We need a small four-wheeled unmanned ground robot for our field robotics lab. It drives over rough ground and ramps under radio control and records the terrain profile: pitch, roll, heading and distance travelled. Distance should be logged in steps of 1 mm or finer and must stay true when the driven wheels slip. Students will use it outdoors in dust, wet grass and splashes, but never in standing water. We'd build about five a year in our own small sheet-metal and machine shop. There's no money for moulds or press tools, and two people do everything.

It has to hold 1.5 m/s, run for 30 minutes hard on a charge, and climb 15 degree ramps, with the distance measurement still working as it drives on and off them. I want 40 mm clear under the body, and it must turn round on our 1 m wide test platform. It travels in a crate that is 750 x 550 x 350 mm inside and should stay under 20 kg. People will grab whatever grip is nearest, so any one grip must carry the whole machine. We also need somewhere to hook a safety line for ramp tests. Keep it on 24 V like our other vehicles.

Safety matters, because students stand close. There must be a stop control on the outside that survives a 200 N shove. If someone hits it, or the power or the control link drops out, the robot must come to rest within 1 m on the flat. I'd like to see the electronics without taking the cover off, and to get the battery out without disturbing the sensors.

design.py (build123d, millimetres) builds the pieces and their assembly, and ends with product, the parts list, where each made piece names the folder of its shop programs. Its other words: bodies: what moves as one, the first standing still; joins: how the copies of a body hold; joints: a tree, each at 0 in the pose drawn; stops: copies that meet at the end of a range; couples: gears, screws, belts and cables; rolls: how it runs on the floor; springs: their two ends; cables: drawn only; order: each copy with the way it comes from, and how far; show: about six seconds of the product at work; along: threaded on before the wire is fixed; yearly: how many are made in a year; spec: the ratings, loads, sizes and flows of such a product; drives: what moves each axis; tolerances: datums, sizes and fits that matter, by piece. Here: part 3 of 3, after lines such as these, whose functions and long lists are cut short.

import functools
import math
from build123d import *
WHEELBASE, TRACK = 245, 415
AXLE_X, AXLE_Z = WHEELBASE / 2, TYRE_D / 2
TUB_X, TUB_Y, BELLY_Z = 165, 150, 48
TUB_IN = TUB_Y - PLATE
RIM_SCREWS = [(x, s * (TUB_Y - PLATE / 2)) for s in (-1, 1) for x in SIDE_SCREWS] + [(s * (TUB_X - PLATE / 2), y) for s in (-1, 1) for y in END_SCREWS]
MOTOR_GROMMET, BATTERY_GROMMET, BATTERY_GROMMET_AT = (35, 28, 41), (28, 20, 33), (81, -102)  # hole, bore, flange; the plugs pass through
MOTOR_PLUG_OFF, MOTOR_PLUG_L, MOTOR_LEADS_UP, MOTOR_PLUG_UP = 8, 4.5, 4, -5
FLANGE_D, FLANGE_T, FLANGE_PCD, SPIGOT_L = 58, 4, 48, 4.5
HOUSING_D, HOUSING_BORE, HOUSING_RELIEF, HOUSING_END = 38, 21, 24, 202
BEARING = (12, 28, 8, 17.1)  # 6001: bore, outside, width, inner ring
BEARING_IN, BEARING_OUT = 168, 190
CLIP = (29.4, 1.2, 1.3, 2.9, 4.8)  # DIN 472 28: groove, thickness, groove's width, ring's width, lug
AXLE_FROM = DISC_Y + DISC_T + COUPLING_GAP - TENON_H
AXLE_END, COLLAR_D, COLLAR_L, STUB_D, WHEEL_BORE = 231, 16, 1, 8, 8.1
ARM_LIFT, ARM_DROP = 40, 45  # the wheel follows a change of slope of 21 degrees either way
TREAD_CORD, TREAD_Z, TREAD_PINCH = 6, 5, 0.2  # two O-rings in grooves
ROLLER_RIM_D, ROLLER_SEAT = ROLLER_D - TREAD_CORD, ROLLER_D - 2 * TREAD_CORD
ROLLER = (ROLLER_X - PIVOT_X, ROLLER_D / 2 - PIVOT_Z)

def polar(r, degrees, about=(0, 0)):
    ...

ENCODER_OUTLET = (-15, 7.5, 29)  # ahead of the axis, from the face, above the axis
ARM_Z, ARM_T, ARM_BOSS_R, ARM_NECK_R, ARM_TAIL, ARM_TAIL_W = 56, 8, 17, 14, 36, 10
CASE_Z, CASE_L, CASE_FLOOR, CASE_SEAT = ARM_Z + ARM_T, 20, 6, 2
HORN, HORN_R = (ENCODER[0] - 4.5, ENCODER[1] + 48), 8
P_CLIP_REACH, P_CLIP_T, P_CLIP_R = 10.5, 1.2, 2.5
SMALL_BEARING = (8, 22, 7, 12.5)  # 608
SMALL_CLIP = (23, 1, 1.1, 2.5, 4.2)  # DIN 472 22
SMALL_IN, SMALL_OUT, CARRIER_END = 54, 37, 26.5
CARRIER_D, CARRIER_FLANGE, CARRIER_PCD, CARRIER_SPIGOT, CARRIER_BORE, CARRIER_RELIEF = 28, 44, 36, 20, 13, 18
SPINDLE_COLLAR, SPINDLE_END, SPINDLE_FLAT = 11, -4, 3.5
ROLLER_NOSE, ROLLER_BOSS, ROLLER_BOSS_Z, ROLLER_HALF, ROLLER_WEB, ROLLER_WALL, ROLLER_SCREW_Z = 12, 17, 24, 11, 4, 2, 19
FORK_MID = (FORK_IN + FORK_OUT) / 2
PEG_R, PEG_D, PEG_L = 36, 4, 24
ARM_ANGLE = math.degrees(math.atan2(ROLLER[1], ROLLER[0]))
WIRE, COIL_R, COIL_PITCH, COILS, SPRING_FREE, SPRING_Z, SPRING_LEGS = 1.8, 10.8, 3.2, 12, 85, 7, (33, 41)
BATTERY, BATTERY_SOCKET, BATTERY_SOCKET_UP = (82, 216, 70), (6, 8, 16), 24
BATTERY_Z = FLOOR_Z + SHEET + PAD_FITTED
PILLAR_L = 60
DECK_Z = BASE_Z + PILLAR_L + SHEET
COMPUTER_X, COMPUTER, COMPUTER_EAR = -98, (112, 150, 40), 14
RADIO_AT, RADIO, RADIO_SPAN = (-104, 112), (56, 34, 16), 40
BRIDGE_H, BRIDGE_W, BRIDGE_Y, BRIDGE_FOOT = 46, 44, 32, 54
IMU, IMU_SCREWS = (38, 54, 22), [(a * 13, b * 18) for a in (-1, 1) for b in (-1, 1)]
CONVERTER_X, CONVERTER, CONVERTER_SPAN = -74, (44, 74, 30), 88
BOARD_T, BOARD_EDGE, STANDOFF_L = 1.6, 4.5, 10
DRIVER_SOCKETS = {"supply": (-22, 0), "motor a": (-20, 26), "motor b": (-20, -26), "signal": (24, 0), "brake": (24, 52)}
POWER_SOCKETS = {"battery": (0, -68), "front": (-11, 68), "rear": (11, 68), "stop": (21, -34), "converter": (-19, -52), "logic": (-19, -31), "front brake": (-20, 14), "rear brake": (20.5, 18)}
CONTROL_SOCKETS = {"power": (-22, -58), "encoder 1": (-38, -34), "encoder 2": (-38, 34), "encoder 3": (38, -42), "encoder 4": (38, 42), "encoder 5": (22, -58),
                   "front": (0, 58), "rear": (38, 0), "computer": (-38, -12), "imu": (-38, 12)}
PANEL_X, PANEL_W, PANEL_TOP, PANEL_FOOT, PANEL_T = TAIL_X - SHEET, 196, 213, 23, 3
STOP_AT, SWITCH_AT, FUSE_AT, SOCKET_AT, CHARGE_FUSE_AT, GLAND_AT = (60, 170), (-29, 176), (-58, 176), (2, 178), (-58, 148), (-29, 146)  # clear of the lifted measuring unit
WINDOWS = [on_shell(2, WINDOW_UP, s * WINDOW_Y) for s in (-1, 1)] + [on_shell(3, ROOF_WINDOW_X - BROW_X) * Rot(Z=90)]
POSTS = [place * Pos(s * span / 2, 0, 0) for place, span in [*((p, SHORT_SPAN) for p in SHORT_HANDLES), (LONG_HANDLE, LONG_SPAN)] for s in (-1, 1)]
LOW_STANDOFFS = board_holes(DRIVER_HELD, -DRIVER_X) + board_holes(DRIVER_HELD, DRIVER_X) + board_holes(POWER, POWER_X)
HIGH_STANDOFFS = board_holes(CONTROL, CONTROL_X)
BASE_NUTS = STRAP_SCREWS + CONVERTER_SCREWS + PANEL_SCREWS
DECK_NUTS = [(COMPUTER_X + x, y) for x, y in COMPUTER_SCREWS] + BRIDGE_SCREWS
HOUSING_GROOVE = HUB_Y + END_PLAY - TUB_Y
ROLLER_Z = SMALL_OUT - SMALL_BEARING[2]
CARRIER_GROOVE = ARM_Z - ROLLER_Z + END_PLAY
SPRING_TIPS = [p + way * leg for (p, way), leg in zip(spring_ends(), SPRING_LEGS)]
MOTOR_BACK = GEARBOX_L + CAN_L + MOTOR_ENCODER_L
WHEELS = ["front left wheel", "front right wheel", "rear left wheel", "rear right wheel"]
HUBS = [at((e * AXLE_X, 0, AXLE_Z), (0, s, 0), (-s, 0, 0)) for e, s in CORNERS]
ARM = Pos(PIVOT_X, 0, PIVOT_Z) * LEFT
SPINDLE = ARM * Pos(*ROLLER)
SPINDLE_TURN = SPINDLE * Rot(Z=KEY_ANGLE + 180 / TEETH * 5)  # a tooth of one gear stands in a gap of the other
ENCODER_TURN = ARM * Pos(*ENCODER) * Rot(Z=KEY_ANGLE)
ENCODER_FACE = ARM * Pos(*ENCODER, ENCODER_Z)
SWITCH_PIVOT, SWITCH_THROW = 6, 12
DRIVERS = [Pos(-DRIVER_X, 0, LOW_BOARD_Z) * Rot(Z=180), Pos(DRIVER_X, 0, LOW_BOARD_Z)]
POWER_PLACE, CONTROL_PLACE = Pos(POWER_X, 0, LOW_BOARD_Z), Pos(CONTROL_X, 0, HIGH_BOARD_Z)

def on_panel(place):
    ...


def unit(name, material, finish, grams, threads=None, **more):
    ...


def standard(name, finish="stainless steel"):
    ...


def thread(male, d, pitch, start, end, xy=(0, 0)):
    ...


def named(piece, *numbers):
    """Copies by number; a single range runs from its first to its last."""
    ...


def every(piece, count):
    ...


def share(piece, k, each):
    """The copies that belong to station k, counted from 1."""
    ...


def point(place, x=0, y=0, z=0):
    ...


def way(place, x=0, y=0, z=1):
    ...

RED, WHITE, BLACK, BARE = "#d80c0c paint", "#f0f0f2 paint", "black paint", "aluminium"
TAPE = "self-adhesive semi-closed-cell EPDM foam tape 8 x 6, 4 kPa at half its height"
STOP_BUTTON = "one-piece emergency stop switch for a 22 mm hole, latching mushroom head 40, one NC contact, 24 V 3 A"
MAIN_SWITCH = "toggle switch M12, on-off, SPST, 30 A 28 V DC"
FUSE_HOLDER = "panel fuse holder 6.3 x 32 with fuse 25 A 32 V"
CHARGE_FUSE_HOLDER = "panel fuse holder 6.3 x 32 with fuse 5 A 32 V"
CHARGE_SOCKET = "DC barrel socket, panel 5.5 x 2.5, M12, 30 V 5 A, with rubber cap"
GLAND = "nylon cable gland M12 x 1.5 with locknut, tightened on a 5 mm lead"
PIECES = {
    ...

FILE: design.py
    "Bumper": unit("polyurethane elastomer spring ISO 10069-1 20 x 8.5 x 16, 90 Shore A", "TPU", "black rubber", 5),
    "Chin seal": unit(f"{TAPE}, 435 long", "foam", "black foam", 2),
    "Tail seal": unit(f"{TAPE}, 117 long", "foam", "black foam", 0.6),
    "Thermal pad": unit("soft silicone thermal gap pad 20 x 36 x 8, 5 W/mK, 20 Shore 00, insulating, self-adhesive on one face", "silicone", "grey rubber", 17),
    "Battery": unit("LiFePO4 battery pack 25.6 V 10 Ah, 30 A, one port for load and charge, with protection board, balancer and thermistor", "lithium cells", "#2458b0 plastic", 2100),
    "Computer": unit("fanless embedded computer 12 V 15 W, flash disk, RS-232 and USB", "aluminium", "dark grey paint", 850),
    "Radio": unit("USB radio modem 2.4 GHz with stub aerial, 5 V 1 W", "aluminium", BLACK, 45, [thread(False, 3, 0.5, 0, 6, (s * RADIO_SPAN / 2, 0)) for s in (-1, 1)]),
    "Inertial sensor": unit("inertial measurement unit with magnetometer, 80 Hz, RS-232, 5 V 0.4 W", "aluminium", "orange paint", 55, [thread(False, 3, 0.5, 0, 6, p) for p in IMU_SCREWS]),
    "Converter": unit("potted DC-DC converter 24 V to 12 V, 5 A", "aluminium", BARE, 190),
    "Stop button body": unit(STOP_BUTTON, "pa6", "yellow plastic", 28, [thread(True, 22, 1.5, -13, -0.5)]),
    "Stop button head": unit(STOP_BUTTON, "pa6", "red plastic", 14),
    "Stop button nut": unit(STOP_BUTTON, "pa6", "grey plastic", 4, [thread(False, 22, 1.5, -PANEL_T - 6, -PANEL_T)]),
    "Main switch": unit(MAIN_SWITCH, "bakelite and brass", "black plastic", 28, [thread(True, 12, 0.75, -PANEL_T, 12 - PANEL_T)]),
    "Main switch lever": unit(MAIN_SWITCH, "brass", "chrome", 4),
    "Main switch nut": unit(MAIN_SWITCH, "brass", "nickel", 2, [thread(False, 12, 0.75, -PANEL_T - 2.5, -PANEL_T)]),
    "Fuse holder": unit(FUSE_HOLDER, "bakelite", "black plastic", 18, [thread(True, 15, 1, -12, 0)]),
    "Fuse holder nut": unit(FUSE_HOLDER, "pa6", "black plastic", 1, [thread(False, 15, 1, -PANEL_T - 4, -PANEL_T)]),
    "Charge fuse holder": unit(CHARGE_FUSE_HOLDER, "bakelite", "black plastic", 18, [thread(True, 15, 1, -12, 0)]),
    "Charge fuse holder nut": unit(CHARGE_FUSE_HOLDER, "pa6", "black plastic", 1, [thread(False, 15, 1, -PANEL_T - 4, -PANEL_T)]),
    "Charging socket": unit(CHARGE_SOCKET, "pa6", "black plastic", 4, [thread(True, 12, 1, -10, 0)]),
    "Charging socket nut": unit(CHARGE_SOCKET, "brass", "nickel", 2, [thread(False, 12, 1, -PANEL_T - 2.5, -PANEL_T)]),
    "Charging socket cap": unit(CHARGE_SOCKET, "rubber", "black rubber", 0.5),
    "Cable gland": unit(GLAND, "pa6", "black plastic", 4, [thread(True, 12, 1.5, -9, 0)]),
    "Cable gland nut": unit(GLAND, "pa6", "black plastic", 1, [thread(False, 12, 1.5, -PANEL_T - 5, -PANEL_T)]),
    "Grommet": unit("rubber grommet for a 35 mm hole, 35 x 28, 3 mm panel", "rubber", "black rubber", 5, flexible=True),
    "Battery grommet": unit("rubber grommet for a 28 mm hole, 28 x 20, 3 mm panel", "rubber", "black rubber", 4, flexible=True),
    "Middle edge trim": unit("rubber edge trim for 2 mm sheet, 175 long", "rubber", "black rubber", 2, flexible=True),
    "Rear edge trim": unit("rubber edge trim for 2 mm sheet, 185 long", "rubber", "black rubber", 2, flexible=True),
    "Window spacer": unit("round spacer M3 x 2, bore 3.2, outside 6, aluminium", "aluminium", BARE, 0.1),
    "Lead clip": unit("nylon P-clip 5 mm, 10 wide, M4, black", "pa6", "black plastic", 0.6, flexible=True),
    "Deck pillar": unit("hexagon standoff M4 x 60, female-female, 7 across flats, brass", "brass", "nickel", 20, [thread(False, 4, 0.7, 0, 10), thread(False, 4, 0.7, PILLAR_L, PILLAR_L - 10)]),
    "Housing circlip": unit("bore circlip DIN 472 28 x 1.2, groove 29.4 x 1.3", "stainless spring steel", "stainless steel", 1.8, flexible=True),
    "Measuring circlip": unit("bore circlip DIN 472 22 x 1, groove 23 x 1.1", "stainless spring steel", "stainless steel", 1, flexible=True),
    "Spring peg": unit("slotted spring pin ISO 8752 4 x 24, heavy duty", "stainless spring steel", "stainless steel", 1.4),
    "Case dowel": unit("slotted spring pin ISO 8752 3 x 10, heavy duty", "stainless spring steel", "stainless steel", 0.3, flexible=True),
    "Pivot bush": unit("flanged plain bush 8 x 10 x 10, flange 15, plastic", "filled pa6 with solid lubricant", "dark grey plastic", 0.55),
    **{name: standard(size, finish) for size, finish, names in [
        ("BEARING 6001", "steel", ["Axle bearing outer ring", "Axle bearing inner ring"]),  # bought stainless and with rubber seals, 2RS
        ("BEARING 608", "steel", ["Measuring bearing outer ring", "Measuring bearing inner ring"]),  # bought stainless and with rubber seals, 2RS
        ("ISO4762 M4x16", "stainless steel", ["Corner screw, thread lock", "Lug screw, thread lock"]),
        ("ISO4762 M4x12", "stainless steel", ["Housing screw, thread lock"]),
        ("ISO4762 M4x10", "stainless steel", ["Motor screw, thread lock", "Bracket screw, thread lock"]),
        ("ISO4762 M5x60", "stainless steel", ["Handle screw, thread lock"]),
        ("ISO4762 M3x16", "stainless steel", ["Case screw, thread lock"]),
        ("ISO4762 M3x14", "blackened steel", ["Window screw"]),  # bought in black stainless steel, to spare the compass
        ("ISO4762 M3x10", "stainless steel", ["Measuring housing screw, thread lock"]),
        ("ISO7380 M4x16", "stainless steel", ["Sleeve screw, thread lock"]),
        ("ISO7380 M4x10", "stainless steel", ["Floor screw, thread lock", "Base screw, thread lock", "Pillar screw, thread lock", "Panel screw, thread lock", "Encoder screw, thread lock"]),
        ("ISO7380 M4x8", "stainless steel", ["Tray screw, thread lock", "Strap screw, thread lock", "Converter screw, thread lock", "Deck screw, thread lock"]),
        ("ISO7380 M4x8", "blackened steel", ["Shell screw, thread lock", "Lead clip screw, thread lock"]),
        ("ISO7380 M3x6", "stainless steel", ["Board screw, thread lock", "Sensor screw, thread lock", "Radio screw, thread lock"]),
        ("ISO4026 M5x6", "stainless steel", ["Case plug, thread lock"]),
        ("ISO4026 M4x5", "stainless steel", ["Measuring set screw, thread lock"]),
        ("ISO4026 M3x8", "stainless steel", ["Gear set screw, thread lock"]),
        ("ISO4026 M3x4", "stainless steel", ["Coupling set screw, thread lock"]),
        ("ISO7040 M8", "stainless steel", ["Wheel nut"]),
        ("ISO7040 M6", "stainless steel", ["Measuring nut"]),
        ("ISO10511 M3", "stainless steel", ["Window nut"]),
        ("ISO7089 M8", "stainless steel", ["Wheel washer"]),
        ("ISO7089 M6", "stainless steel", ["Measuring washer"]),
        ("ISO7089 M5", "stainless steel", ["Handle washer"]),
        ("ISO7089 M3", "stainless steel", ["Window washer"]),
        ("NYLON M3", "black plastic", ["Sealing washer"]),
        ("ISO2338 3x16", "stainless steel", ["Drive pin"]),
        ("DIN6799 6", "stainless steel", ["Pin clip"]),
        ("CLINCH M4", "stainless steel", ["Tray nut", "Frame nut", "Base nut", "Deck nut", "Tail nut"]),
        ("STANDOFF M3x10", "stainless steel", ["Base standoff", "Deck standoff"]),
    ] for name in names},
}

STATIONS = range(1, 5)
BODIES = {
    "chassis": ["Floor-1"],
    **{wheel: [f"{p}-{k}" for p in ("Motor shaft", "Motor key", "Coupling hub", "Coupling set screw, thread lock", "Coupling disc", "Axle", "Bearing spacer", "Hexagon hub", "Drive pin", "Rim", "Tyre", "Tyre insert", "Wheel washer", "Wheel nut")]
       + share("Axle bearing inner ring", k, 2) for k, wheel in zip(STATIONS, WHEELS)},
    "measuring arm": [f"{p}-1" for p in ("Measuring arm", "Pivot sleeve", "Spring peg", "Measuring housing", "Measuring circlip", "Gear case", "Case plug, thread lock", "Measuring encoder", "Encoder cover", "Encoder cap", "Lead clip", "Lead clip screw, thread lock")]
    + every("Pivot bush", 2) + every("Sleeve screw, thread lock", 3) + every("Measuring housing screw, thread lock", 3) + every("Measuring bearing outer ring", 2) + every("Case dowel", 2) + every("Case screw, thread lock", 3) + every("Encoder screw, thread lock", 3),
    "measuring wheel": [f"{p}-1" for p in ("Measuring axle", "Measuring spacer", "Measuring wheel", "Measuring set screw, thread lock", "Measuring washer", "Measuring nut", "Axle gear", "Gear set screw, thread lock")]
    + every("Measuring bearing inner ring", 2) + every("Measuring tread", 2),
    "encoder shaft": ["Encoder shaft-1", "Encoder gear-1", "Gear set screw, thread lock-2"],
    "stop button": ["Stop button head-1"],
    "main switch": ["Main switch lever-1"],
}

JOINS = [
    *[["Shell top-1", side, "weld"] for side in every("Shell side", 2)],  # TIG corner seams, ground flush
    *[["Shell top-1", ledge, "weld"] for ledge in ["Chin ledge-1", *every("Tail ledge", 2)]],  # TIG stitches
    *[["Base plate-1", frame, "weld"] for frame in every("Arch frame", 2)],  # TIG stitches; all seams of the wells are closed with seam sealer
    *[pair + ["weld"] for k in STATIONS for pair in (["Base plate-1", f"Well back-{k}"], [f"Well back-{k}", f"Well liner-{k}"], [f"Well liner-{k}", f"Arch frame-{2 - k % 2}"])],
    *[[nut, f"Arch frame-{k}", "press"] for k in (1, 2) for nut in share("Frame nut", k, 6)],
    *[[tape, "Base plate-1", "glue"] for tape in ["Chin seal-1", *every("Tail seal", 2)]],
    *[[part, "Base plate-1", "press"] for part in every("Base nut", len(BASE_NUTS)) + every("Base standoff", len(LOW_STANDOFFS))],
    *[[part, "Deck-1", "press"] for part in every("Deck nut", len(DECK_NUTS)) + every("Deck standoff", len(HIGH_STANDOFFS))],
    *[[nut, "Battery tray-1", "press"] for nut in every("Tray nut", 4)],
    *[[nut, "Switch panel-1", "press"] for nut in every("Tail nut", 2)],
    *[[pad, "Base plate-1", "glue"] for pad in every("Thermal pad", 2)],  # by its adhesive face
    ["Charging socket cap-1", "Charging socket-1", "press"],
    *[[f"Tyre-{k}", f"Rim-{k}", "glue"] for k in STATIONS],
    ["Battery pad-1", "Battery tray-1", "glue"],
    ["Spring peg-1", "Measuring arm-1", "press"],
    *[[pin, holder, "press"] for pin in every("Case dowel", 2) for holder in ("Measuring arm-1", "Gear case-1")],
    *[[bush, "Pivot sleeve-1", "press"] for bush in every("Pivot bush", 2)],
]

FORWARD = [0, -1, 0]  # a wheel that turns about this rolls toward the nose
JOINTS = [
    *[{"name": wheel, "type": "hinge", "on": "chassis", "moves": wheel, "at": point(hub, z=TRACK / 2), "axis": FORWARD} for wheel, hub in zip(WHEELS, HUBS)],
    {"name": "measuring arm", "type": "hinge", "on": "chassis", "moves": "measuring arm", "at": point(ARM, z=FORK_MID), "axis": FORWARD, "range": [-ARM_DROP, ARM_LIFT], "lifted": True},  # in use it drops into dips, with the robot on the ground
    {"name": "measuring wheel", "type": "hinge", "on": "measuring arm", "moves": "measuring wheel", "at": point(SPINDLE), "axis": FORWARD},
    {"name": "encoder shaft", "type": "hinge", "on": "measuring arm", "moves": "encoder shaft", "at": point(ENCODER_FACE), "axis": FORWARD},
    {"name": "stop button", "type": "slide", "on": "chassis", "moves": "stop button", "at": point(on_panel(STOP_AT), z=39), "axis": [-1, 0, 0], "range": [0, 5], "holds_by": ["Stop button body-1", "Stop button head-1"]},
    {"name": "main switch", "type": "hinge", "on": "chassis", "moves": "main switch", "at": point(on_panel(SWITCH_AT), z=SWITCH_PIVOT), "axis": [0, 1, 0], "range": [0, 2 * SWITCH_THROW], "holds_by": ["Main switch-1", "Main switch lever-1"]},
]


# ---- Order of assembly
def put(names, come=None, travel=30):
    names = [names] if isinstance(names, str) else names
    return {"put": names, **({"from": list(come), "travel": travel} if come else {})}


def group(name, *steps):
    return {"group": name, "steps": list(steps)}


ABOVE, BELOW, AHEAD, BEHIND, PORT, STARBOARD = (0, 0, 1), (0, 0, -1), (-1, 0, 0), (1, 0, 0), (0, -1, 0), (0, 1, 0)


def bearing(name, k):
    return [f"{name} bearing outer ring-{k}", f"{name} bearing inner ring-{k}"]


def drive_steps(k):
    out, inward, radial = way(HUBS[k - 1]), way(HUBS[k - 1], z=-1), way(HUBS[k - 1], 1, 0, 0)
    return [
        {"put": named("Gearhead", k) + named("Motor", k) + named("Motor shaft", k), "path": [[25 * v for v in inward], [0, 0, 80]]},
        put(share("Motor screw, thread lock", k, 4), out),
        {"put": [f"Motor key-{k}"], "path": [[4 * v for v in radial], [25 * v for v in out]]},
        put([f"Coupling hub-{k}", f"Coupling disc-{k}"], out, 25), put(f"Coupling set screw, thread lock-{k}", radial, 20),
        group(f"axle {k}",
              put(f"Bearing housing-{k}"), put(bearing("Axle", 2 * k - 1), out, 45), put(f"Bearing spacer-{k}", out, 40), put(bearing("Axle", 2 * k), out),
              put(f"Housing circlip-{k}", out, 15), put(f"Axle-{k}", inward, 95)),
        put(f"@axle {k}", out), put(share("Housing screw, thread lock", k, 4), out, 65),  # the axle is turned until its tenon drops into the disc
        put(f"Hexagon hub-{k}", out, 40), put(f"Drive pin-{k}", ABOVE),
    ]


def wheel_steps(k):
    out, inward = way(HUBS[k - 1]), way(HUBS[k - 1], z=-1)
    return [group(f"wheel {k}", put(f"Rim-{k}"), put([f"Tyre-{k}", f"Tyre insert-{k}"], inward, 80)),
            put(f"@wheel {k}", out, 80), put(f"Wheel washer-{k}", out), put(f"Wheel nut-{k}", out)]


def window_steps(k):
    out, inward = way(WINDOWS[k - 1]), way(WINDOWS[k - 1], z=-1)
    return [put(f"Window gasket-{k}", inward, 20), put(share("Window spacer", k, 8), inward, 15), put(f"Window-{k}", inward, 20),
            put(share("Sealing washer", k, 8), out, 15), put(share("Window screw", k, 8), out, 20), put(share("Window washer", k, 8), inward, 15), put(share("Window nut", k, 8), inward, 15)]


def handle_steps(k, bar, strip):
    out, inward = way(POSTS[2 * k - 1]), way(POSTS[2 * k - 1], z=-1)
    inside = [[35 * v for v in inward], [0, 0, -160]]  # up from below, behind the chin ledge
    return [{"put": [strip], "path": inside}, put(share("Handle post", k, 2), out), put(bar, out), {"put": share("Handle washer", k, 2), "path": inside}, {"put": share("Handle screw, thread lock", k, 2), "path": [[90 * v for v in inward], [0, 0, -160]]}]


ORDER = [
    put("Side plate-1"),
    group("front", put("Front plate-1"), put("Tether lug-1", AHEAD), put(every("Lug screw, thread lock", 2), BEHIND)),
    put("@front", STARBOARD), put("Rear plate-1", STARBOARD), put(share("Corner screw, thread lock", 1, 4), PORT),
    put("Side plate-2", STARBOARD), put(share("Corner screw, thread lock", 2, 4), STARBOARD),
    *[step for k in STATIONS for step in drive_steps(k)],

    put("Arm bracket-1", BEHIND), put(every("Bracket screw, thread lock", 4), BEHIND, 70),
    put("Stop spacer-1", ABOVE), put("Bumper-1", ABOVE), put("Arm pin-1", PORT, 80), put(named("Pin clip", 1, 2), BEHIND, 10),
    group("measuring axle",
          put("Measuring housing-1"), put(bearing("Measuring", 1), STARBOARD, 40), put("Measuring spacer-1", STARBOARD), put(bearing("Measuring", 2), STARBOARD),
          put("Measuring circlip-1", STARBOARD, 15)),
    group("encoder",
          put("Gear case-1"), put(["Measuring encoder-1", "Encoder cover-1", "Encoder cap-1", "Encoder shaft-1"], PORT), put(every("Encoder screw, thread lock", 3), STARBOARD),
          put("Encoder gear-1", STARBOARD), put("Gear set screw, thread lock-2", way(ENCODER_TURN, 1, 0, 0), 35), put("Case plug, thread lock-1", way(ENCODER_TURN, 1, 0, 0), 15), put("Lead clip-1", PORT), put("Lead clip screw, thread lock-1", PORT)),
    group("sleeve", put("Pivot sleeve-1"), put("Pivot bush-1", PORT), put("Pivot bush-2", STARBOARD)),
    group("measuring wheel", put("Measuring wheel-1"), put("Measuring tread-1", PORT), put("Measuring tread-2", STARBOARD)),
    group("measuring unit",
          put("Measuring arm-1"), put(["Spring peg-1", *every("Case dowel", 2)], PORT), put("@sleeve", STARBOARD), put(every("Sleeve screw, thread lock", 3), PORT), put("Arm spring-1", STARBOARD, 45),
          put("@measuring axle", STARBOARD), put(every("Measuring housing screw, thread lock", 3), STARBOARD, 40), put("Measuring axle-1", PORT, 90),
          put("Axle gear-1", PORT), put("Gear set screw, thread lock-1", way(SPINDLE_TURN, 1, 0, 0), 20), put("@encoder", PORT), put(every("Case screw, thread lock", 3), STARBOARD, 45),
          put("@measuring wheel", STARBOARD, 45), put("Measuring washer-1", STARBOARD), put("Measuring nut-1", STARBOARD), put("Measuring set screw, thread lock-1", way(SPINDLE_TURN, 1, 0, 0), 50)),
    put("@measuring unit", BEHIND, 60), put("Arm pin-2", PORT, 80), put(named("Pin clip", 3, 4), BEHIND, 15),  # then, with the arm hanging, the spring's long leg is lifted over its peg with 3 N

    group("base",
          put("Base plate-1"), put(every("Well back", 4), ABOVE), put(every("Well liner", 4), ABOVE), put("Arch frame-1", PORT), put("Arch frame-2", STARBOARD),
          put(share("Frame nut", 1, 6), STARBOARD, 10), put(share("Frame nut", 2, 6), PORT, 10), put(every("Base nut", len(BASE_NUTS)), BELOW), put(every("Base standoff", len(LOW_STANDOFFS)), BELOW),
          put([*every("Grommet", 2), "Battery grommet-1"], ABOVE), put(every("Deck pillar", 6), ABOVE), put(share("Pillar screw, thread lock", 1, 6), BELOW)),
    put("@base", ABOVE), put(every("Base screw, thread lock", len(RIM_SCREWS)), ABOVE),
    put(every("Battery strap", 2), ABOVE), put(every("Strap screw, thread lock", 4), ABOVE),
    group("panel", put("Switch panel-1"), put(every("Tail nut", 2), AHEAD, 10)), put("@panel", ABOVE), put(every("Panel screw, thread lock", 3), ABOVE),
    put(["Chin seal-1", *every("Tail seal", 2), *every("Thermal pad", 2)], ABOVE),
    put([*every("Motor driver board", 2), "Power board-1", "Converter-1"], ABOVE), put(every("Board screw, thread lock", len(LOW_STANDOFFS)) + every("Converter screw, thread lock", 2), ABOVE),
    put(["Charging socket-1", "Charging socket cap-1", "Cable gland-1"], BEHIND, 25),
    *[{"put": [nut], "path": [[-22, 0, 0], [0, 0, 100]]} for nut in ("Cable gland nut-1", "Charging socket nut-1")],
    put(["Stop button body-1", "Stop button head-1"], BEHIND, 55), put("Stop button nut-1", AHEAD, 50),
    put(["Main switch-1", "Main switch lever-1"], AHEAD, 35), put("Main switch nut-1", BEHIND, 35),
    put(["Fuse holder-1", "Charge fuse holder-1"], BEHIND, 55), put(["Fuse holder nut-1", "Charge fuse holder nut-1"], AHEAD, 50),
    group("sensor", put("Sensor bridge-1"), put("Inertial sensor-1", ABOVE), put(every("Sensor screw, thread lock", 4), BELOW)),
    group("deck",
          put("Deck-1"), put(every("Deck nut", len(DECK_NUTS)) + every("Deck standoff", len(HIGH_STANDOFFS)), BELOW), put(every("Middle edge trim", 2) + every("Rear edge trim", 2), ABOVE),
          put(["Computer-1", "Radio-1", "Controller board-1"], ABOVE), put("@sensor", ABOVE),
          put(every("Deck screw, thread lock", len(DECK_NUTS)) + every("Board screw, thread lock", len(LOW_STANDOFFS + HIGH_STANDOFFS))[len(LOW_STANDOFFS):], ABOVE), put(every("Radio screw, thread lock", 2), BELOW)),
    put("@deck", ABOVE), put(share("Pillar screw, thread lock", 2, 6), ABOVE),
    *[step for k in STATIONS for step in wheel_steps(k)],

    group("shell",
          put("Shell top-1"), put("Shell side-1", PORT), put("Shell side-2", STARBOARD), put("Chin ledge-1", BEHIND), put(every("Tail ledge", 2), AHEAD), *window_steps(1), *window_steps(2), *window_steps(3),
          *[step for k in (1, 2, 3) for step in handle_steps(k, f"Short handle-{k}", f"Short strip-{k}")], *handle_steps(4, "Long handle-1", "Long strip-1")),
    put("@shell", ABOVE, 160), put(named("Shell screw, thread lock", 13, 14), BEHIND), put(share("Shell screw, thread lock", 1, 6), PORT), put(share("Shell screw, thread lock", 2, 6), STARBOARD),

    group("tray", put("Battery tray-1"), put(every("Tray nut", 4), ABOVE), put("Battery pad-1", ABOVE)),
    group("floor", put("Floor-1"), put("@tray", ABOVE), put(every("Tray screw, thread lock", 4), BELOW), put("Battery-1", ABOVE)),
    put("@floor", BELOW, 90), put(every("Floor screw, thread lock", len(RIM_SCREWS)), BELOW),
]

# ---- Wiring
# Each lead ends in the plug that mates with its socket; plugs and the ties of the loom are left out
BEND_DIAMETERS = 3.5
RED_WIRE, BLACK_WIRE, SCREENED = "red plastic", "black plastic", "grey plastic"
MOTOR_RUN, SUPPLY_RUN, SIGNAL_RUN, BRAKE_RUN, BATTERY_RUN, HIGH_RUN, DECK_RUN = 143, 149, 154, 158, 160, 165, 212  # heights at which the leads cross
PACK_LOOP_L, PACK_LOOP_Z = 70, 92  # slack that lets the pack down with the floor until its plug is in reach

def run(d, *corners):
    """Points along straight runs on the chassis, with a bend at each corner."""
    corners = [Vector(*corner) for corner in corners]
    ways = [(b - a).normalized() for a, b in zip(corners, corners[1:])]
    points = [(corners[0], ways[0])]
    for corner, a, b in zip(corners[1:], ways, ways[1:]):
        setback = BEND_DIAMETERS * d * math.tan(math.radians(a.get_angle(b)) / 2)
        points += [(corner - a * setback, a), (corner + b * setback, b)]
    return [["chassis", [round(v, 2) for v in p], [round(v, 4) for v in w]] for p, w in points + [(corners[-1], ways[-1])]]


def lead(d, finish, *corners):
    return {"d": d, "finish": finish, "through": run(d, *corners)}


def socket(board, place, dx=0, dy=0):
    return point(board, place[0] + dx, place[1] + dy, BOARD_T)


def rise(start, z):
    return [start, (*start[:2], z)]


def drop(z, end):
    return [(*end[:2], z), end]


def shaft(x, y, low, high):
    """Up through an opening in the deck."""
    return [(x, y, low), (x, y, high)]


def to_controller(name):
    return drop(DECK_RUN, socket(CONTROL_PLACE, CONTROL_SOCKETS[name]))


def motor_plug(k, z, clear, top):
    """From motor k's back toward the middle plane, and up through the grommet."""
    x, y, _ = point(HUBS[k - 1], MOTOR_PLUG_OFF, 0, TUB_IN - MOTOR_BACK - MOTOR_PLUG_L)
    return [(x, y, AXLE_Z + z), *rise((x, y - math.copysign(clear, y), AXLE_Z + z), top)]


def panel_tag(place, depth, dy=0, dz=0):
    return point(on_panel(place), dy, dz, -depth)


def ahead(start, distance):
    return [start, (start[0] - distance, *start[1:])]


def from_pack(side, top):
    """From one pole of the pack, aft, round a slack loop between pack and motor, and up through the grommet."""
    x, y, z = BATTERY_GROMMET_AT[0] + 2.5 * side, BATTERY_GROMMET_AT[1], PACK_Z - 3.6 * side
    return [(PACK_X, y, z), (x, y, z), *rise((x, y + PACK_LOOP_L, BATTERY_Z), PACK_LOOP_Z), *rise((x, y, PACK_LOOP_Z), top)]


POLES = [(1, RED_WIRE), (-1, BLACK_WIRE)]
PACK_X, PACK_Z = BATTERY[0] / 2 + BATTERY_SOCKET[0], BATTERY_Z + BATTERY_SOCKET_UP
PACK_PLUS, PACK_MINUS = (socket(POWER_PLACE, POWER_SOCKETS["battery"], dx) for dx in (3.6, -3.6))
COMPUTER_BACK, COMPUTER_Z = COMPUTER_X + COMPUTER[0] / 2 + 3, DECK_Z + 18
OUTLET = ENCODER_FACE * Pos(ENCODER_OUTLET[0], ENCODER_OUTLET[2], ENCODER_OUTLET[1])
LEAD_CLIP = ARM * Pos(HORN[0] - P_CLIP_REACH, HORN[1], CASE_Z + CASE_L + P_CLIP_R + P_CLIP_T)

# Rails
#   24 V battery, 25.6 V LiFePO4 pack, 30 A:   pack > 25 A fuse > main switch > power board, in 4 mm2; out and back are twisted into pairs, away from the compass
#   charging, 29.2 V, 3 A:                     socket > 0.75 mm2 > 5 A fuse > 2.5 mm2 > the fused side of the main fuse
#   24 V motors, 23 A at peak:                 power board's 30 A relay, which closes only on precharged capacitors > a 15 A fuse, 2.5 mm2 and XT30 to each driver board
#   24 V logic, 1.1 A resettable fuse:         power board > stop line, and controller board, which makes 5 V 1 A and 3.3 V 0.5 A
#   12 V computer, 2 A resettable fuse:        power board > 5 A converter > computer, which feeds the radio by USB
# Loads and inputs
#   four motors, 2.8 A lasting, 5.5 A peak:    front and rear driver board, bridges A and B, limited to 5.8 A; each motor's own two leads of 0.75 mm2, to a 10 A VH plug
#   braking:                                   a relay for each motor, fed from the stop line; without current it takes the motor off its bridge and shorts it through 2.2 ohms.
#                                              That stops the robot from 2 m/s in 0.5 m, and lets it only creep on a slope; there is no holding brake
#   four motor encoders, 5 V:                  controller, encoder 1 to 4; four-core screened leads
#   measuring encoder, 5 V:                    controller, encoder 5; its lead is clipped to the gear case and comes in by a slack loop and the gland
#   inertial sensor, 5 V:                      controller, RS-232
#   stop button:                               in series with the coils of the main relay and the four brake relays, so that two contacts part each motor from the pack;
#                                              the controller's watchdog holds the coils' other end
CABLES = [
    lead(4, RED_WIRE, *from_pack(1, BATTERY_RUN), (86, -71, BATTERY_RUN), (138, -61, BATTERY_RUN), *ahead(panel_tag(FUSE_AT, 46, dz=4), 16)[::-1]),
    lead(4, RED_WIRE, *ahead(panel_tag(FUSE_AT, 46, dz=-4), 16), *ahead(panel_tag(SWITCH_AT, 31, dz=-9), 31)[::-1]),
    lead(4, RED_WIRE, *ahead(panel_tag(SWITCH_AT, 31, dz=9), 20), (138, -56.5, BATTERY_RUN), *drop(BATTERY_RUN, PACK_PLUS)),
    lead(4, BLACK_WIRE, *from_pack(-1, SUPPLY_RUN), *drop(SUPPLY_RUN, PACK_MINUS)),
    lead(3, RED_WIRE, *ahead(panel_tag(FUSE_AT, 46, -2.5, -4), 13), *ahead(panel_tag(CHARGE_FUSE_AT, 46, dz=-4), 13)[::-1]),
    lead(2, RED_WIRE, *ahead(panel_tag(CHARGE_FUSE_AT, 46, dz=4), 9), *ahead(panel_tag(SOCKET_AT, 19, dz=-2), 22)[::-1]),
    lead(2, BLACK_WIRE, *ahead(panel_tag(SOCKET_AT, 19, dz=2), 34), (148, -41, HIGH_RUN), *drop(HIGH_RUN, socket(POWER_PLACE, POWER_SOCKETS["battery"], -3.6, 1))),
    *[lead(2, "yellow plastic", *ahead(panel_tag(STOP_AT, 47, 5 * s), 12), (150, 50 + 1.5 * s, HIGH_RUN), *drop(HIGH_RUN, socket(POWER_PLACE, POWER_SOCKETS["stop"], dy=1.25 * s))) for s in (-1, 1)],
    *[lead(3, "yellow plastic", *rise(socket(POWER_PLACE, POWER_SOCKETS[f"{end} brake"]), BRAKE_RUN), *drop(BRAKE_RUN, socket(driver, DRIVER_SOCKETS["brake"]))) for end, driver in zip(("front", "rear"), DRIVERS)],
    *[lead(3, colour, *rise(socket(POWER_PLACE, POWER_SOCKETS[end], 2.5 * s), SUPPLY_RUN + 1.6 * s), *drop(SUPPLY_RUN + 1.6 * s, socket(driver, DRIVER_SOCKETS["supply"], dy=2.5 * s)))
      for end, driver in zip(("front", "rear"), DRIVERS) for s, colour in POLES],
    *[lead(2.2, colour, *motor_plug(k, MOTOR_LEADS_UP + 1.5 * s, 9.5 - 1.5 * s, MOTOR_RUN + 1.2 * s), *drop(MOTOR_RUN + 1.2 * s, socket(DRIVERS[k > 2], DRIVER_SOCKETS[bridge], dy=2 * s)))
      for k, bridge in zip(STATIONS, ("motor a", "motor b", "motor b", "motor a")) for s, colour in POLES],
    *[lead(3, SCREENED, *motor_plug(k, MOTOR_PLUG_UP, 16, SIGNAL_RUN), *shaft(*window, SIGNAL_RUN, DECK_RUN), *to_controller(f"encoder {k}"))
      for k, window in zip(STATIONS, [(8, -84), (8, 84), (116, -88), (116, 88)])],
    lead(4.5, SCREENED, *rise(socket(DRIVERS[0], DRIVER_SOCKETS["signal"]), HIGH_RUN - 2), *shaft(80, 96, HIGH_RUN - 2, DECK_RUN), *to_controller("front")),
    lead(4.5, SCREENED, *rise(socket(DRIVERS[1], DRIVER_SOCKETS["signal"]), SUPPLY_RUN), *shaft(163, 0, SUPPLY_RUN, DECK_RUN), *to_controller("rear")),
    lead(4, SCREENED, *rise(socket(POWER_PLACE, POWER_SOCKETS["logic"]), SIGNAL_RUN), *shaft(65, -94, SIGNAL_RUN, DECK_RUN), *to_controller("power")),
    *[lead(2, colour, (CONVERTER_X + CONVERTER[0] / 2, -24 - 2 * s, 134), (-30, -24 - 2 * s, 134), *drop(138, socket(POWER_PLACE, POWER_SOCKETS["converter"], dy=-4 * s))) for s, colour in POLES],
    *[lead(2, colour, (CONVERTER_X - 15 + 2 * s, -CONVERTER[1] / 2, 132), (CONVERTER_X - 15 + 2 * s, -74 + 2 * s, 132), *shaft(-14 + 2 * s, -74 + 2 * s, 140, COMPUTER_Z),
           (-14 + 2 * s, -55 + 2 * s, COMPUTER_Z), (COMPUTER_BACK, -55 + 2 * s, COMPUTER_Z)) for s, colour in POLES],
    lead(3.5, SCREENED, *ahead((COMPUTER_BACK, 55, COMPUTER_Z), -20), (34, 50, DECK_RUN), *to_controller("computer")),
    lead(3.5, SCREENED, (IMU[0] / 2 + 4, 12, DECK_Z + BRIDGE_H + 11), *drop(DECK_Z + BRIDGE_H + 11, socket(CONTROL_PLACE, CONTROL_SOCKETS["imu"]))),
    lead(3.5, BLACK_WIRE, (COMPUTER_X + 25, COMPUTER[1] / 2 + 2, DECK_Z + 22), (COMPUTER_X + 25, 93, DECK_Z + 22), (-44, 93, DECK_Z + 22), *ahead((RADIO_AT[0] + RADIO[0] / 2, 119, DECK_Z + 8), -32)[::-1]),
    {"d": 5, "finish": "black rubber", "through": [
        ["measuring arm", point(OUTLET), [0, 0, 1]], ["measuring arm", point(LEAD_CLIP, y=-5), [0, 0, 1]], ["measuring arm", point(LEAD_CLIP, y=6), [0, 0, 1]],
        ["chassis", [298, -54, 204], [-0.7, 0.6, -0.2]],
        *run(5, panel_tag(GLAND_AT, -22), (152, *GLAND_AT), (152, GLAND_AT[0], DECK_RUN + 6), *drop(DECK_RUN + 6, socket(CONTROL_PLACE, CONTROL_SOCKETS["encoder 5"])))]},
]


def seat_limits(flange, bearing, shoulder, relief, groove, clip):
    """A bearing housing: the seat's size, and the far flank of the circlip's groove from the bearing's shoulder."""
    r = bearing[1] / 2
    return {"general": "ISO 2768-mK", "datums": [[(r + relief / 2) / 2, 0, shoulder], [r, 0, shoulder + bearing[2] / 2]],
            "features": [{"at": [r, 0, shoulder + bearing[2] / 2], "size": "H7"}, {"at": [(r + clip[0] / 2) / 2, 0, groove + clip[2]], "place": 0.05},
                         {"at": [flange / 2 - 1, 0, 0], "place": 0.05}]}


def journal_limits(bearing, collar, shoulder, middle):
    r = bearing[0] / 2
    return {"general": "ISO 2768-mK", "datums": [[(r + collar / 2) / 2, 0, shoulder], [r, 0, middle]], "features": [{"at": [r, 0, middle], "size": "js5"}]}


def spacer_limits(bearing, collar, length):
    r = (bearing[0] + collar) / 4
    return {"general": "ISO 2768-mK", "datums": [[r, 0, 0]], "features": [{"at": [r, 0, length], "place": 0.05}]}


TOLERANCES = {
    "Bearing housing": seat_limits(FLANGE_D, BEARING, BEARING_IN - TUB_Y, HOUSING_RELIEF, HOUSING_GROOVE, CLIP),
    "Measuring housing": seat_limits(CARRIER_FLANGE, SMALL_BEARING, ARM_Z - SMALL_IN, CARRIER_RELIEF, CARRIER_GROOVE, SMALL_CLIP),
    "Axle": journal_limits(BEARING, COLLAR_D, BEARING_IN - AXLE_FROM, BEARING_OUT - AXLE_FROM),
    "Measuring axle": journal_limits(SMALL_BEARING, SPINDLE_COLLAR, SMALL_IN, SMALL_OUT),
    "Bearing spacer": spacer_limits(BEARING, COLLAR_D, BEARING_OUT - BEARING_IN - BEARING[2]),
    "Measuring spacer": spacer_limits(SMALL_BEARING, SPINDLE_COLLAR, SMALL_IN - SMALL_OUT - SMALL_BEARING[2]),
    "Measuring arm": {"general": "ISO 2768-mK", "datums": [[*polar(PEG_R + 10, ARM_ANGLE), 0], [*polar(CARRIER_SPIGOT / 2, 0, ROLLER), ARM_T / 2]], "features": [{"at": [0, 0, ARM_T / 2], "size": "H7"}]},
    "Measuring wheel": {"general": "ISO 2768-mK", "datums": [[ROLLER_NOSE / 2 - 1, 0, ROLLER_Z], [-SMALL_BEARING[0] / 2, 0, ROLLER_BOSS_Z]],
                        "features": [{"at": [ROLLER_SEAT / 2, 0, z], "size": "js9"} for z in (-TREAD_Z, TREAD_Z)]},  # the grooves' floors set the distance that a turn counts for
}

product = {
    "name": "Four-wheeled unmanned ground robot for measuring terrain",
    "yearly": 5,
    "pieces": PIECES,
    "bodies": BODIES,
    "joins": JOINS,
    "joints": JOINTS,
    "drives": [{"joint": wheel, "by": [f"Motor-{k}", f"Motor shaft-{k}"], "rated": 1.5, "peak": 3, "speed": 1500, "brake": False} for k, wheel in zip(STATIONS, WHEELS)],
    "stops": [{"joint": "measuring arm", "at": angle, "between": ["Measuring arm-1", "Bumper-1"]} for angle in (-ARM_DROP, ARM_LIFT)],
    "couples": [{"follows": "encoder shaft", "drive": "measuring wheel", "ratio": -1, "between": ["Encoder gear-1", "Axle gear-1"]}],
    "springs": [{"copy": "Arm spring-1", "from": ["chassis", point(ARM * Pos(0, 0, SPRING_Z), *SPRING_TIPS[0])], "to": ["measuring arm", point(ARM * Pos(0, 0, SPRING_Z), *SPRING_TIPS[1])]}],
    "rolls": {"along": [-1, 0, 0], "wheels": [*[[wheel, f"Tyre-{k}"] for k, wheel in zip(STATIONS, WHEELS)], ["measuring wheel", "Measuring tread-1"]]},
    "cables": CABLES,
    "order": ORDER,
    "tolerances": TOLERANCES,
    "show": [
        {"move": {"roll": 600}, "seconds": 2.5},
        {"move": {"roll": 800, "measuring arm": ARM_LIFT}, "seconds": 1},
        {"move": {"roll": 1000, "measuring arm": 0}, "seconds": 1},
        {"move": {"roll": 0}, "seconds": 2},
    ],
    "spec": {"size": [675, 490, 332], "grams": 16000, "volts": 24, "use": "vehicle, outdoor",
             "loads": [{"on": "Short handle-1", "newtons": 170, "way": [0, 0, 1]},  # the whole robot, lifted by one rail
                       {"on": "Stop button body-1", "newtons": 200, "way": [-1, 0, 0]}]},
}
